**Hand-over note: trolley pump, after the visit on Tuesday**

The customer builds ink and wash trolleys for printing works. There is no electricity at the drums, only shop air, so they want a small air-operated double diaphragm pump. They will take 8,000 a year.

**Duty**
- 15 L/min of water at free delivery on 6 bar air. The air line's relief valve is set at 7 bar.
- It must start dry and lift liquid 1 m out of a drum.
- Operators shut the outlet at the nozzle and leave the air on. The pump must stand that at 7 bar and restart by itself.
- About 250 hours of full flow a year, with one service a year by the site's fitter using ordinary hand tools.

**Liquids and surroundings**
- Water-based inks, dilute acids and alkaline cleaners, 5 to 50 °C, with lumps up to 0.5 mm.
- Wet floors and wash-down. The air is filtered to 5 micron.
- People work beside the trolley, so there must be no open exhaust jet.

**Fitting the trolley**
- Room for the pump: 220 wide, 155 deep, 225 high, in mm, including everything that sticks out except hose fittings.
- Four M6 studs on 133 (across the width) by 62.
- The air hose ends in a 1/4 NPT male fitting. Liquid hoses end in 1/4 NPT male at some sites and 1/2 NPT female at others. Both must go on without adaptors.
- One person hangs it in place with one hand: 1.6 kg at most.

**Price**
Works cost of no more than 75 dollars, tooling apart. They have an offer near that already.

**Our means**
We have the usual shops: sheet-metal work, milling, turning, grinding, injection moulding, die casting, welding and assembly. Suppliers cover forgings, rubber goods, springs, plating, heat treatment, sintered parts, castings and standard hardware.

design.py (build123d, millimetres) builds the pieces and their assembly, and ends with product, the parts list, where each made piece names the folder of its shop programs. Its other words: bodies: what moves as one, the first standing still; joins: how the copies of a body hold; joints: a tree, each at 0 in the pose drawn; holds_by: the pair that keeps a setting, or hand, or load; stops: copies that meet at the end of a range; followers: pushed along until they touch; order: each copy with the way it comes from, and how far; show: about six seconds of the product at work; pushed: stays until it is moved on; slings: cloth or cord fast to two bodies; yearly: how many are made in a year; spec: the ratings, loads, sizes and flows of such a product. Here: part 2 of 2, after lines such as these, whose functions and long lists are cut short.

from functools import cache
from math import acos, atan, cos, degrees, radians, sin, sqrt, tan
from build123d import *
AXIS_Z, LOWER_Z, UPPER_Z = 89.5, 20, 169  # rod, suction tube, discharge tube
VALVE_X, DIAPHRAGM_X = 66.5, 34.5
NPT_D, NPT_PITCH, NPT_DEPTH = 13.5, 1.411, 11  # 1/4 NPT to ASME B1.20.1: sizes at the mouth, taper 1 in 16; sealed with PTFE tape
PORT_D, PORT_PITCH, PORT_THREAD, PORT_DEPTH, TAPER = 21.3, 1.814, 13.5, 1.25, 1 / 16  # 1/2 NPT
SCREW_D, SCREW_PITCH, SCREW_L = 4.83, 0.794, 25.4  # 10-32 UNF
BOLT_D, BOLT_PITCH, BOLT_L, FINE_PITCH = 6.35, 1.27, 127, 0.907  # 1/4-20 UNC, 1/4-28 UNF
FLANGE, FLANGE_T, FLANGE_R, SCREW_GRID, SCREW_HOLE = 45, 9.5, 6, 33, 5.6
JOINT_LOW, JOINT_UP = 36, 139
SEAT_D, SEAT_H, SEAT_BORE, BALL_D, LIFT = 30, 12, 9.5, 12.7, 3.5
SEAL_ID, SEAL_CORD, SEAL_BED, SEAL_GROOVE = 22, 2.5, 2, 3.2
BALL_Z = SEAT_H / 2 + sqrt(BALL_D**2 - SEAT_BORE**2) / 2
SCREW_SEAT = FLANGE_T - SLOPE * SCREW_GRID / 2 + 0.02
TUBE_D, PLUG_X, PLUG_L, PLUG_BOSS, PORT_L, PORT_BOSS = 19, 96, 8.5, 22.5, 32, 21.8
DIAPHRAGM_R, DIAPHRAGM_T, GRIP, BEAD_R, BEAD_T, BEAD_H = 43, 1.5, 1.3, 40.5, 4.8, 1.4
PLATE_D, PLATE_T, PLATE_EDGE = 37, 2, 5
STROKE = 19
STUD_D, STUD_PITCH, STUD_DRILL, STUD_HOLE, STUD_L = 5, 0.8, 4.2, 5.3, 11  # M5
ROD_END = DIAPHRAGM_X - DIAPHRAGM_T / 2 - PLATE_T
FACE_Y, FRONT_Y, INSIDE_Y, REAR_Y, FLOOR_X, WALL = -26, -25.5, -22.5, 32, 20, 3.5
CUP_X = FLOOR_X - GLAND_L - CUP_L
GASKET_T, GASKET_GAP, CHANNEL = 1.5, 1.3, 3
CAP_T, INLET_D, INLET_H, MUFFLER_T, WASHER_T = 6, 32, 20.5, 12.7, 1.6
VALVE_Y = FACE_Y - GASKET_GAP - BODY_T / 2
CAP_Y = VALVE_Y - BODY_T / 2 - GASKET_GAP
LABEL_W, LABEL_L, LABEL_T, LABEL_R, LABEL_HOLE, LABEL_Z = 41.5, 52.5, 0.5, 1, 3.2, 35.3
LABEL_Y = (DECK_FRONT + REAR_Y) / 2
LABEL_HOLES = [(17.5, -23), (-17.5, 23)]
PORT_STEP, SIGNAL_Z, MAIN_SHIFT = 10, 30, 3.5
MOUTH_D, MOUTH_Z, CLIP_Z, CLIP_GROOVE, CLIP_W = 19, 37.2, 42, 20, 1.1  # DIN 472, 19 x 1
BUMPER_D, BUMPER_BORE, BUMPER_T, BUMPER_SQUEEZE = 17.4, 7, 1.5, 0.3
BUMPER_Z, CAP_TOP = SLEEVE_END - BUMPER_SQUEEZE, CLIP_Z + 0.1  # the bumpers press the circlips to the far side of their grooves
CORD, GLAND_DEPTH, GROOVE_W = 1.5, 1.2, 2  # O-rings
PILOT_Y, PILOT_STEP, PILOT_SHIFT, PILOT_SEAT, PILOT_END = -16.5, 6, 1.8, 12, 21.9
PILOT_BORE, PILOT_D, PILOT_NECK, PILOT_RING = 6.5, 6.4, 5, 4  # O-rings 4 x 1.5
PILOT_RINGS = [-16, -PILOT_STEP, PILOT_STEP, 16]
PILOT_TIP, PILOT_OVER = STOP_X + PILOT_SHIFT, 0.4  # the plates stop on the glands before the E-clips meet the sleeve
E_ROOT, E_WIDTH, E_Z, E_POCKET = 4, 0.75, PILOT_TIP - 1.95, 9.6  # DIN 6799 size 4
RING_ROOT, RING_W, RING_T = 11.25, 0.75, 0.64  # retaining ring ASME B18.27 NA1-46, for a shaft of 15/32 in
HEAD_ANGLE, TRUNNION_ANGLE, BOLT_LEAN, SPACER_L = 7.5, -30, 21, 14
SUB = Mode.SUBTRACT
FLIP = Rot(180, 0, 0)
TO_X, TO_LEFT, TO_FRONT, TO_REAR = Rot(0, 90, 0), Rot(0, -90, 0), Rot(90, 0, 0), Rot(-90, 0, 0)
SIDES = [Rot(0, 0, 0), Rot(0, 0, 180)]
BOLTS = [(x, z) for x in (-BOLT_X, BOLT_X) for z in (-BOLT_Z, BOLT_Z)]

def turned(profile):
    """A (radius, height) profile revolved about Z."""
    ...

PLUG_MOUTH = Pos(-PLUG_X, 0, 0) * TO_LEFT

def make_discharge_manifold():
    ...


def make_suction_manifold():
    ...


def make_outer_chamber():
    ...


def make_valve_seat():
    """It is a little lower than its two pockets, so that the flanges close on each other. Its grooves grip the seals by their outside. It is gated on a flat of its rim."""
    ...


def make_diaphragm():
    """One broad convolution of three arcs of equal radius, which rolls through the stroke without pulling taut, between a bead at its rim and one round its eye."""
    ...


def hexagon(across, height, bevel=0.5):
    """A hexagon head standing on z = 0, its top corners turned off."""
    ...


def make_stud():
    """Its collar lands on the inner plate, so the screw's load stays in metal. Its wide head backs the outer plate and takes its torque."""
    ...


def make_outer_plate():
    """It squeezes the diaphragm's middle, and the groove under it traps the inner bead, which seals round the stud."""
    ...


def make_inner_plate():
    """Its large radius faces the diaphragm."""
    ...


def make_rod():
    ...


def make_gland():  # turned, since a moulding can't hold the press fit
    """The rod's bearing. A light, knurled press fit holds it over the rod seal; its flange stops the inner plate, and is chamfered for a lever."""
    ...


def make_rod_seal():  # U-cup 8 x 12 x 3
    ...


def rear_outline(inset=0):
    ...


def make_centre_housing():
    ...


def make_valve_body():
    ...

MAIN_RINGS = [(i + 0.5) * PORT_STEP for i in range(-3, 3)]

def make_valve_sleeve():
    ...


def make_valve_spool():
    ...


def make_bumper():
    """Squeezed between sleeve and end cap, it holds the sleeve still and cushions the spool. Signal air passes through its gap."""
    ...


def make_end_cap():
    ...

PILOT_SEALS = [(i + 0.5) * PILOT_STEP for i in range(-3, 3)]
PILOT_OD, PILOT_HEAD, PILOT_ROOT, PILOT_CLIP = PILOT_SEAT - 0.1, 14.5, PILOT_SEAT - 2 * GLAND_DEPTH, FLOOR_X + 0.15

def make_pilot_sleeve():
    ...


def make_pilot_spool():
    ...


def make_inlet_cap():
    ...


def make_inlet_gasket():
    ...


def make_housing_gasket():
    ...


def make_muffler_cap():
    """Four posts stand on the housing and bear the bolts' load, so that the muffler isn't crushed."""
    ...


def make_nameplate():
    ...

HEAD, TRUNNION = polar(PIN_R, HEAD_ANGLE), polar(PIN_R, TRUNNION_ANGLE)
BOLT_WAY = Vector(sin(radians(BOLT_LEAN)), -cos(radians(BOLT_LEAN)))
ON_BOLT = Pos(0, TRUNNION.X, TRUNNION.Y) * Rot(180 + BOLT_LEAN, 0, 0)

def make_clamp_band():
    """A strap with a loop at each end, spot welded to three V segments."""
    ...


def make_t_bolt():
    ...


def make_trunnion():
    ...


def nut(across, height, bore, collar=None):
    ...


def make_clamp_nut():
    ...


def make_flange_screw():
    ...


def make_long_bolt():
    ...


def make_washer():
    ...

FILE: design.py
def make_plug():
    """Its taper thread is drawn wrench-tight."""
    with BuildPart() as part:
        with Locations((0, 0, 0.7)):
            add(hexagon(16, 5, 0.8))
        add(turned([(0, -PLUG_L), ((NPT_D - TAPER * PLUG_L) / 2, -PLUG_L), ((NPT_D + TAPER) / 2, 1), (0, 1)]))
    return part.part


def make_muffler():
    """A frame of sintered polyethylene. The exhaust leaves through the pores of its wall."""
    with BuildPart() as part:
        with BuildSketch():
            add(rear_outline())
            add(rear_outline(3.2), mode=SUB)
        extrude(amount=MUFFLER_T)
    return part.part

def make_label_screw():
    with BuildPart() as part:
        add(turned([(0, -6.5), (1.45, -4.5), (1.45, 0), (2.75, 0), (2.75, 1.6, 1.2), (0, 1.6)]))
        with Locations((0, 0, 1.6)):
            for angle in (0, 90):
                Box(2.8, 0.7, 2, rotation=(0, 0, angle), mode=SUB)
    return part.part


def circlip(inner, outer, lug, thickness=1):
    with BuildPart() as part:
        with BuildSketch():
            Circle(outer / 2)
            Circle(inner / 2, mode=SUB)
            with Locations((-2.8, lug), (2.8, lug)):
                Circle(1.6)
                Circle(0.7, mode=SUB)
            Rectangle(3, outer, align=(Align.CENTER, Align.MIN), mode=SUB)
        extrude(amount=thickness)
    return part.part


def e_clip():
    with BuildPart() as part:
        with BuildSketch():
            Circle(4.5)
            Circle(E_ROOT / 2, mode=SUB)
            Polygon((-1.67, 0), (1.67, 0), (1.67, 1.5), (3, 4.5), (-3, 4.5), (-1.67, 1.5), align=None, mode=SUB)
        extrude(amount=E_WIDTH - 0.05)
    return part.part


def o_ring(bore, cord):
    with BuildPart() as part:
        Torus((bore + cord) / 2, cord / 2)
    return part.part


def make_ball():
    with BuildPart() as part:
        Sphere(BALL_D / 2)
    return part.part


if __name__ == "__main__":
    centre = Pos(0, 0, AXIS_Z)
    valve, pilot = centre * Pos(0, VALVE_Y, 0), centre * Pos(0, PILOT_Y, 0) * TO_X
    ends = [centre * TO_X, centre * TO_LEFT]
    barrel_ends = [valve, valve * Rot(0, 180, 0)]
    joints = [Pos(x, 0, z) for z in (JOINT_LOW, JOINT_UP) for x in (VALVE_X, -VALVE_X)]
    corners = [Pos(x * SCREW_GRID / 2, y * SCREW_GRID / 2, 0) for y in (-1, 1) for x in (-1, 1)]
    screws = [joint * corner * way for joint, way in zip(joints, (FLIP, FLIP, Rot(), Rot())) for corner in corners]
    clamps = [centre * Pos(x, 0, 0) for x in (DIAPHRAGM_X, -DIAPHRAGM_X)]
    heads = [centre * Pos(x, CAP_Y - CAP_T, z) * TO_FRONT for x, z in BOLTS]
    tails = [centre * Pos(x, REAR_Y + MUFFLER_T + CAP_T, z) * TO_REAR for x, z in BOLTS]
    seat, seal, ball, screw, washer = make_valve_seat(), o_ring(SEAL_ID, SEAL_CORD), make_ball(), make_flange_screw(), make_washer()
    flange_nut, band = nut(9.5, 5.6, SCREW_D, (12, 0.8)), make_clamp_band()
    assembly = Compound(children=[
        centre * make_centre_housing(),  # Centre housing-1
        *[centre * side * make_outer_chamber() for side in SIDES],  # Outer chamber
        Pos(0, 0, LOWER_Z) * make_suction_manifold(),  # Suction manifold-1
        Pos(0, 0, UPPER_Z) * make_discharge_manifold(),  # Discharge manifold-1
        *[Pos(0, 0, z) * PLUG_MOUTH * Rot(0, 0, 90) * make_plug() for z in (LOWER_Z, UPPER_Z)],  # Plug
        *[joint * seat for joint in joints],  # Valve seat
        *[joint * way * Pos(0, 0, (SEAT_H - SEAL_BED) / 2) * seal for joint in joints for way in (FLIP, Rot())],  # Seat seal
        *[joint * Pos(0, 0, BALL_Z) * ball for joint in joints],  # Check ball
        *[place * Pos(0, 0, SCREW_SEAT) * screw for place in screws],  # Flange screw
        *[place * FLIP * Pos(0, 0, SCREW_SEAT) * flange_nut for place in screws],  # Flange nut
        centre * TO_X * make_rod(),  # Rod-1
        *[end * Pos(0, 0, ROD_END) * make_inner_plate() for end in ends],  # Inner plate
        *[end * Pos(0, 0, DIAPHRAGM_X) * make_diaphragm() for end in ends],  # Diaphragm
        *[end * Pos(0, 0, ROD_END + PLATE_T + GRIP) * make_outer_plate() for end in ends],  # Outer plate
        *[end * Pos(0, 0, ROD_END + PLATE_T) * make_stud() for end in ends],  # Stud
        *[end * Pos(0, 0, FLOOR_X) * make_gland() for end in ends],  # Gland
        *[end * Pos(0, 0, CUP_X) * make_rod_seal() for end in ends],  # Rod seal
        pilot * make_pilot_sleeve(),  # Pilot sleeve-1
        *[pilot * Pos(0, 0, z) * o_ring(9.5, CORD) for z in PILOT_SEALS],  # Pilot sleeve O-ring
        pilot * Pos(0, 0, PILOT_CLIP) * Rot(0, 0, 65) * circlip(RING_ROOT, 14.2, 7, RING_T),  # Pilot circlip-1
        pilot * Pos(0, 0, -PILOT_SHIFT) * make_pilot_spool(),  # Pilot spool-1
        *[pilot * Pos(0, 0, z - PILOT_SHIFT) * o_ring(PILOT_RING, CORD) for z in PILOT_RINGS],  # Pilot spool O-ring
        *[pilot * Pos(0, 0, -PILOT_SHIFT) * way * Pos(0, 0, E_Z) * Rot(0, 0, -90) * e_clip() for way in (Rot(), FLIP)],  # Pilot E-clip
        valve * make_valve_body(),  # Valve body-1
        valve * make_valve_sleeve(),  # Valve sleeve-1
        *[valve * Pos(0, 0, z) * o_ring(14.5, CORD) for z in MAIN_RINGS],  # Sleeve O-ring
        valve * Pos(0, 0, -MAIN_SHIFT) * make_valve_spool(),  # Valve spool-1
        *[end * Pos(0, 0, BUMPER_Z) * make_bumper() for end in barrel_ends],  # Bumper
        *[end * Pos(0, 0, BUMPER_Z + BUMPER_T) * make_end_cap() for end in barrel_ends],  # End cap
        *[end * Pos(0, 0, MOUTH_Z + 1.2) * o_ring(16.5, CORD) for end in barrel_ends],  # Cap O-ring
        *[end * Pos(0, 0, CAP_TOP) * circlip(16, CLIP_GROOVE, 7.2) for end in barrel_ends],  # Cap circlip
        centre * Pos(0, FACE_Y + (GASKET_T - GASKET_GAP) / 2, 0) * TO_FRONT * make_housing_gasket(),  # Housing gasket-1
        centre * Pos(0, CAP_Y + (GASKET_T + GASKET_GAP) / 2, 0) * TO_FRONT * make_inlet_gasket(),  # Inlet gasket-1
        centre * Pos(0, CAP_Y, 0) * TO_FRONT * make_inlet_cap(),  # Inlet cap-1
        centre * Pos(0, REAR_Y, 0) * TO_REAR * make_muffler(),  # Muffler-1
        centre * Pos(0, REAR_Y + MUFFLER_T + CAP_T, 0) * TO_FRONT * make_muffler_cap(),  # Muffler cap-1
        *[place * washer for place in heads + tails],  # Washer
        *[place * Pos(0, 0, WASHER_T) * make_long_bolt() for place in heads],  # Long bolt
        *[place * Pos(0, 0, WASHER_T) * Rot(0, 0, 30) * nut(11.1, 5.6, BOLT_D) for place in tails],  # Bolt nut
        centre * Pos(0, LABEL_Y, LABEL_Z) * make_nameplate(),  # Nameplate-1
        *[centre * Pos(x, y + LABEL_Y, LABEL_Z + LABEL_T) * make_label_screw() for x, y in LABEL_HOLES],  # Nameplate screw
        *[place * band for place in clamps],  # Clamp band
        *[place * make_t_bolt() for place in clamps],  # T-bolt
        *[place * ON_BOLT * make_trunnion() for place in clamps],  # Trunnion
        *[place * ON_BOLT * Pos(0, 0, SPACER_L) * make_clamp_nut() for place in clamps],  # Clamp nut
    ])


def copies(name, *numbers):
    return [f"{name}-{n}" for n in numbers]


def put(names, way, travel, **more):
    return {"put": [names] if isinstance(names, str) else names, "from": list(way), "travel": travel, **more}


def seats(*numbers):
    """Each valve seat gets both its seals before it is laid in its pocket."""
    return [step for n in numbers for step in (
        {"group": f"seat {n}", "steps": [{"put": [f"Valve seat-{n}"]}, put(f"Seat seal-{2 * n - 1}", DOWN, 5), put(f"Seat seal-{2 * n}", UP, 5)]}, put(f"@seat {n}", UP, 10))]


def thread(male, d, pitch, start, end):
    return {"male": male, "d": d, "pitch": pitch, "from": start, "to": end}


def made(folder, material, finish, **more):
    return {"folder": folder, "material": material, "finish": finish, **more}


def bought(name, material, finish, *threads, **more):
    return {"bought": name, "material": material, "finish": finish, **({"threads": list(threads)} if threads else {}), **more}


WHITE, GREY, BLACK, STEEL = "#e9e7df plastic", "#d6d6d2 plastic", "black rubber", "stainless steel"
CLAMP = "V-band clamp 89 mm with 1/4-28 T-bolt"
RIGHT, LEFT, UP, DOWN, FRONT, REAR = (1, 0, 0), (-1, 0, 0), (0, 0, 1), (0, 0, -1), (0, -1, 0), (0, 1, 0)
SIDE_WAYS = [(1, RIGHT), (2, LEFT)]
BALLS = ["inlet right", "inlet left", "outlet right", "outlet left"]
BALL_PLACES = [[x, 0, z + BALL_Z] for z in (JOINT_LOW, JOINT_UP) for x in (VALVE_X, -VALVE_X)]
on_bolt = lambda s: [0, *tuple(TRUNNION + BOLT_WAY * s)[:2]]
port_thread = lambda at, way: thread(False, NPT_D, NPT_PITCH, list(at), list(Vector(at) - Vector(way) * NPT_DEPTH))

product = {
    "name": "Air-operated double diaphragm pump",
    "yearly": 8000,
    "pieces": {
        "Centre housing": made("centre_housing", "PP-GF30", GREY),
        "Outer chamber": made("outer_chamber", "PP", WHITE),
        "Suction manifold": made("suction_manifold", "PP", WHITE, threads=[port_thread((-PLUG_X, 0, 0), LEFT)]),
        "Discharge manifold": made("discharge_manifold", "PP", WHITE, threads=[port_thread((-PLUG_X, 0, 0), LEFT)]),
        "Valve seat": made("valve_seat", "PP", WHITE),
        "Rod": made("rod", "stainless steel 420", STEEL),
        "Inner plate": made("inner_plate", "aluminium 6061-T6", "anodised aluminium"),
        "Diaphragm": made("diaphragm", "TPE", "#c9b48a plastic"),  # a vulcanisate of PP and EPDM
        "Outer plate": made("outer_plate", "PP", WHITE),
        "Stud": made("stud", "stainless steel 304", STEEL, threads=[thread(True, STUD_D, STUD_PITCH, [0, 0, -STUD_PITCH], [0, 0, -STUD_L])]),
        "Gland": made("gland", "acetal (POM)", WHITE),
        "Pilot sleeve": made("pilot_sleeve", "brass C360", "brass"),
        "Pilot spool": made("pilot_spool", "stainless steel 303", STEEL),
        "Valve body": made("valve_body", "PP-GF30", GREY),
        "Valve sleeve": made("valve_sleeve", "stainless steel 420", STEEL),
        "Valve spool": made("valve_spool", "stainless steel 420", STEEL),
        "End cap": made("end_cap", "PP-GF30", GREY),
        "Bumper": made("bumper", "rubber NBR", BLACK),
        "Housing gasket": made("housing_gasket", "rubber NBR", BLACK),
        "Inlet gasket": made("inlet_gasket", "rubber NBR", BLACK),
        "Inlet cap": made("inlet_cap", "PP-GF30", GREY),
        "Muffler cap": made("muffler_cap", "PP-GF30", GREY),
        "Nameplate": made("nameplate", "aluminium 5052-H32", "aluminium"),

        "Plug": bought("hexagon pipe plug 1/4 NPT", "PP", WHITE, thread(True, NPT_D, NPT_PITCH, [0, 0, 0], [0, 0, -PLUG_L])),
        "Muffler": bought("silencer element of sintered porous polyethylene, 80 micron", "HDPE", "white plastic"),
        "Check ball": bought("PTFE ball 12.7", "PTFE", "white plastic"),
        "Seat seal": bought("ORING 22x2.5", "rubber EPDM", BLACK),
        "Flange screw": bought("slotted hexagon flange screw 10-32 x 1 in", "stainless steel 304", STEEL, thread(True, SCREW_D, SCREW_PITCH, [0, 0, 0], [0, 0, -SCREW_L])),
        "Flange nut": bought("serrated hexagon flange nut 10-32", "stainless steel 304", STEEL, thread(False, SCREW_D, SCREW_PITCH, [0, 0, 0], [0, 0, 5.6])),
        "Rod seal": bought("U-cup rod seal 8 x 12 x 3", "TPU", "#2a6fb0 plastic"),
        "Pilot sleeve O-ring": bought("ORING 9.5x1.5", "rubber NBR", BLACK),
        "Pilot spool O-ring": bought("ORING 4x1.5", "rubber NBR", BLACK),  # carboxylated
        "Sleeve O-ring": bought("ORING 14.5x1.5", "rubber NBR", BLACK),
        "Cap O-ring": bought("ORING 16.5x1.5", "rubber NBR", BLACK),
        "Pilot circlip": bought("external circlip ASME B18.27 NA1-46 for 15/32 in", "stainless spring steel 301", STEEL, flexible=True),
        "Pilot E-clip": bought("DIN6799 4", "stainless spring steel 301", STEEL, flexible=True),
        "Cap circlip": bought("internal circlip DIN 472 19 x 1", "stainless spring steel 301", STEEL, flexible=True),
        "Washer": bought("flat washer 1/4 in", "stainless steel 304", STEEL),
        "Long bolt": bought("hexagon bolt 1/4-20 x 5 in", "stainless steel 304", STEEL, thread(True, BOLT_D, BOLT_PITCH, [0, 0, 19 - BOLT_L], [0, 0, -BOLT_L])),
        "Bolt nut": bought("thin nylon-insert hexagon nut 1/4-20", "stainless steel 304", STEEL, thread(False, BOLT_D, BOLT_PITCH, [0, 0, 0], [0, 0, 5.6])),  # fitted with anti-seize paste
        "Nameplate screw": bought("low-head tapping screw 2.9 x 6.5", "stainless steel 304", STEEL, thread(True, 2.9, -1.1, [0, 0, 0], [0, 0, -6.5])),
        "Clamp band": bought(CLAMP, "stainless steel 304", STEEL, flexible=True),  # the strap bends, its V segments don't
        "T-bolt": bought(CLAMP, "stainless steel 304", STEEL, thread(True, BOLT_D, FINE_PITCH, on_bolt(0), on_bolt(35.5))),
        "Trunnion": bought(CLAMP, "stainless steel 304", STEEL),
        "Clamp nut": bought("silver-plated locknut 1/4-28", "stainless steel 304", STEEL, thread(False, BOLT_D, FINE_PITCH, [0, 0, 0], [0, 0, 11.5])),
    },
    "bodies": {
        "frame": ["Suction manifold-1"],
        "rod": ["Rod-1", *copies("Inner plate", 1, 2), *copies("Outer plate", 1, 2), *copies("Stud", 1, 2)],
        "pilot": ["Pilot spool-1", *copies("Pilot spool O-ring", 1, 2, 3, 4), *copies("Pilot E-clip", 1, 2)],
        "spool": ["Valve spool-1"],
        **{name: [f"Check ball-{n}"] for n, name in enumerate(BALLS, 1)},
    },
    "joins": [
        *[[f"Gland-{n}", "Centre housing-1", "press"] for n in (1, 2)],
        *[[f"Outer plate-{n}", f"Stud-{n}", "overmould"] for n in (1, 2)],
        *[[f"Cap circlip-{n}", "Valve body-1", "snap"] for n in (1, 2)],
        ["Pilot circlip-1", "Pilot sleeve-1", "snap"],
        *[[f"Pilot E-clip-{n}", "Pilot spool-1", "snap"] for n in (1, 2)],
        *[[f"Clamp band-{n}", other, "clamp"] for n in (1, 2) for other in (f"Outer chamber-{n}", "Centre housing-1")],
    ],
    "joints": [
        {"name": "stroke", "type": "slide", "on": "frame", "moves": "rod", "at": [0, 0, AXIS_Z], "axis": RIGHT, "range": [-STROKE / 2, STROKE / 2], "holds_by": "load"},
        {"name": "pilot", "type": "slide", "on": "frame", "moves": "pilot", "at": [0, PILOT_Y, AXIS_Z], "axis": RIGHT, "range": [-PILOT_OVER, 2 * PILOT_SHIFT + PILOT_OVER]},
        {"name": "spool", "type": "slide", "on": "frame", "moves": "spool", "at": [0, VALVE_Y, AXIS_Z], "axis": UP, "range": [0, 2 * MAIN_SHIFT], "holds_by": "load"},
        *[{"name": name, "type": "slide", "on": "frame", "moves": name, "at": at, "axis": UP, "range": [0, LIFT], "holds_by": "load"} for name, at in zip(BALLS, BALL_PLACES)],
    ],
    "stops": [
        {"joint": "stroke", "at": -STROKE / 2, "between": ["Inner plate-1", "Gland-1"]},
        {"joint": "stroke", "at": STROKE / 2, "between": ["Inner plate-2", "Gland-2"]},
        {"joint": "pilot", "at": -PILOT_OVER, "between": ["Pilot E-clip-1", "Pilot sleeve-1"]},
        {"joint": "pilot", "at": 2 * PILOT_SHIFT + PILOT_OVER, "between": ["Pilot E-clip-2", "Pilot sleeve-1"]},
        {"joint": "spool", "at": 0, "between": ["Valve spool-1", "Bumper-2"]},
        {"joint": "spool", "at": 2 * MAIN_SHIFT, "between": ["Valve spool-1", "Bumper-1"]},
        *[{"joint": name, "at": at, "between": [f"Check ball-{n}", other]} for n, name in enumerate(BALLS, 1)
          for at, other in ((0, f"Valve seat-{n}"), (LIFT, f"Outer chamber-{n}" if n < 3 else "Discharge manifold-1"))],
    ],
    "slings": [[f"Diaphragm-{n}", "frame", "rod"] for n in (1, 2)],  # a moulded membrane, clamped at its rim and its middle
    "followers": [{"joint": "pilot", "between": ["Pilot spool-1", "Inner plate-1", "Inner plate-2"], "pushed": True}],  # chamber air then holds it on an E-clip
    "order": [  # O-rings are stretched, clips sprung and bands opened on their way, and the outer plates come moulded on their studs
        {"put": ["Suction manifold-1"]},
        put("Plug-1", LEFT, 15),
        *seats(1, 2),
        put(copies("Check ball", 1, 2), UP, 10),
        {"group": "pump", "steps": [
            {"put": ["Centre housing-1"]},
            {"group": "pilot sleeve", "steps": [{"put": ["Pilot sleeve-1"]}, put(copies("Pilot sleeve O-ring", *range(1, 7)), RIGHT, 45)]},
            put("@pilot sleeve", LEFT, 60),
            put("Pilot circlip-1", RIGHT, 15),
            {"group": "pilot spool", "steps": [{"put": ["Pilot spool-1"]}, put(copies("Pilot spool O-ring", 1, 2, 3, 4), RIGHT, 50), put("Pilot E-clip-1", UP, 9)]},
            put("@pilot spool", RIGHT, 65),
            put("Pilot E-clip-2", UP, 9),
            *[put(f"{name}-{n}", way, 30) for n, way in SIDE_WAYS for name in ("Rod seal", "Gland")],
            put("Nameplate-1", UP, 15),
            put(copies("Nameplate screw", 1, 2), UP, 15),
            {"group": "main valve", "steps": [
                {"put": ["Valve body-1"]},
                {"group": "sleeve", "steps": [{"put": ["Valve sleeve-1"]}, put(copies("Sleeve O-ring", *range(1, 7)), UP, 65)]},
                put("@sleeve", UP, 85),
                put("Valve spool-1", UP, 85),
                *[step for n, way in ((1, UP), (2, DOWN)) for step in (
                    put(f"Bumper-{n}", way, 20),
                    {"group": f"cap {n}", "steps": [{"put": [f"End cap-{n}"]}, put(f"Cap O-ring-{n}", -Vector(way), 8)]},
                    put(f"@cap {n}", way, 15),
                    put(f"Cap circlip-{n}", way, 10))]]},
            put("Housing gasket-1", FRONT, 25),
            put("@main valve", FRONT, 25),
            put("Inlet gasket-1", FRONT, 10),
            put("Inlet cap-1", FRONT, 10),
            put(copies("Washer", 1, 2, 3, 4), FRONT, 20),
            put(copies("Long bolt", 1, 2, 3, 4), FRONT, 145),
            put("Muffler-1", REAR, 35),
            put("Muffler cap-1", REAR, 35),
            put(copies("Washer", 5, 6, 7, 8), REAR, 15),
            put(copies("Bolt nut", 1, 2, 3, 4), REAR, 15),
            put("Rod-1", RIGHT, 70),
            *[step for n, way in SIDE_WAYS for step in (  # the two hexagons are tightened against each other, while both rims are free to turn
                {"group": f"plate {n}", "steps": [{"put": [f"Stud-{n}"]}, put(f"Outer plate-{n}", way, 15), put(f"Diaphragm-{n}", -Vector(way), 25), put(f"Inner plate-{n}", -Vector(way), 20)]},
                put(f"@plate {n}", way, 20))],
            *[step for n, way in SIDE_WAYS for step in (
                put([f"Clamp band-{n}", f"T-bolt-{n}", f"Trunnion-{n}"], way, 30),
                put(f"Outer chamber-{n}", way, 20),
                put(f"Clamp nut-{n}", (0, BOLT_WAY.X, BOLT_WAY.Y), 25))]]},
        put("@pump", UP, 30),
        put(copies("Flange nut", 1, 2, 5, 6), FRONT, 70),
        put(copies("Flange nut", 3, 4, 7, 8), REAR, 70),
        *[{"put": copies("Flange screw", *[n for n in range(1, 9) if n % 2 == k]), "path": [[0, 0, -7], [way * 0.3, 0, 0], [0, 0, -35]]} for k, way in ((1, -1), (0, 1))],
        *seats(3, 4),
        put(copies("Check ball", 3, 4), UP, 10),
        put("Discharge manifold-1", UP, 25),
        put(copies("Flange nut", 9, 10, 13, 14), FRONT, 40),
        put(copies("Flange nut", 11, 12, 15, 16), REAR, 40),
        put(copies("Flange screw", *range(9, 17)), UP, 45),
        put("Plug-2", LEFT, 15),
    ],
    "show": [
        {"move": {"outlet right": LIFT, "inlet left": LIFT}, "seconds": 0.2},
        {"move": {"stroke": STROKE / 2}, "seconds": 2, "steady": True},
        {"move": {"spool": 2 * MAIN_SHIFT, "outlet right": 0, "inlet left": 0, "outlet left": LIFT, "inlet right": LIFT}, "seconds": 0.3},
        {"move": {"stroke": -STROKE / 2}, "seconds": 3.5, "steady": True},
        {"move": {"spool": 0, "outlet left": 0, "inlet right": 0}, "seconds": 0.3},
        {"move": {"stroke": 0}, "seconds": 1},
    ],
    "spec": {
        "size": [191, 139, 201],
        "grams": 1400,
        "mates": [["Inlet cap-1", "1/4 NPT"], ["Suction manifold-1", "1/4 NPT"], ["Discharge manifold-1", "1/4 NPT"], ["Suction manifold-1", "1/2 NPT"], ["Discharge manifold-1", "1/2 NPT"]],
        "loads": [{"in": name, "bar": 7} for name in ("Outer chamber-1", "Discharge manifold-1", "Valve body-1", "Centre housing-1")],
        "flows": [
            {"of": "water", "bar": 7, "in": [0, PORT_L - 3, LOWER_Z], "out": [0, 0, UPPER_Z + PORT_L - 3], "open": dict.fromkeys(BALLS, LIFT), "shut": dict.fromkeys(BALLS, 0), "bore": 8},  # the balls lift in crossed pairs
            *[{"of": "air", "bar": 7, "in": [0, CAP_Y - INLET_H + 3, AXIS_Z], "out": [way * (FLOOR_X + 6), 0, AXIS_Z + 15], "open": {"spool": at}, "shut": {"spool": 2 * MAIN_SHIFT - at}, "bore": 2.5}
              for way, at in ((1, 0), (-1, 2 * MAIN_SHIFT))],
        ],
    },
}
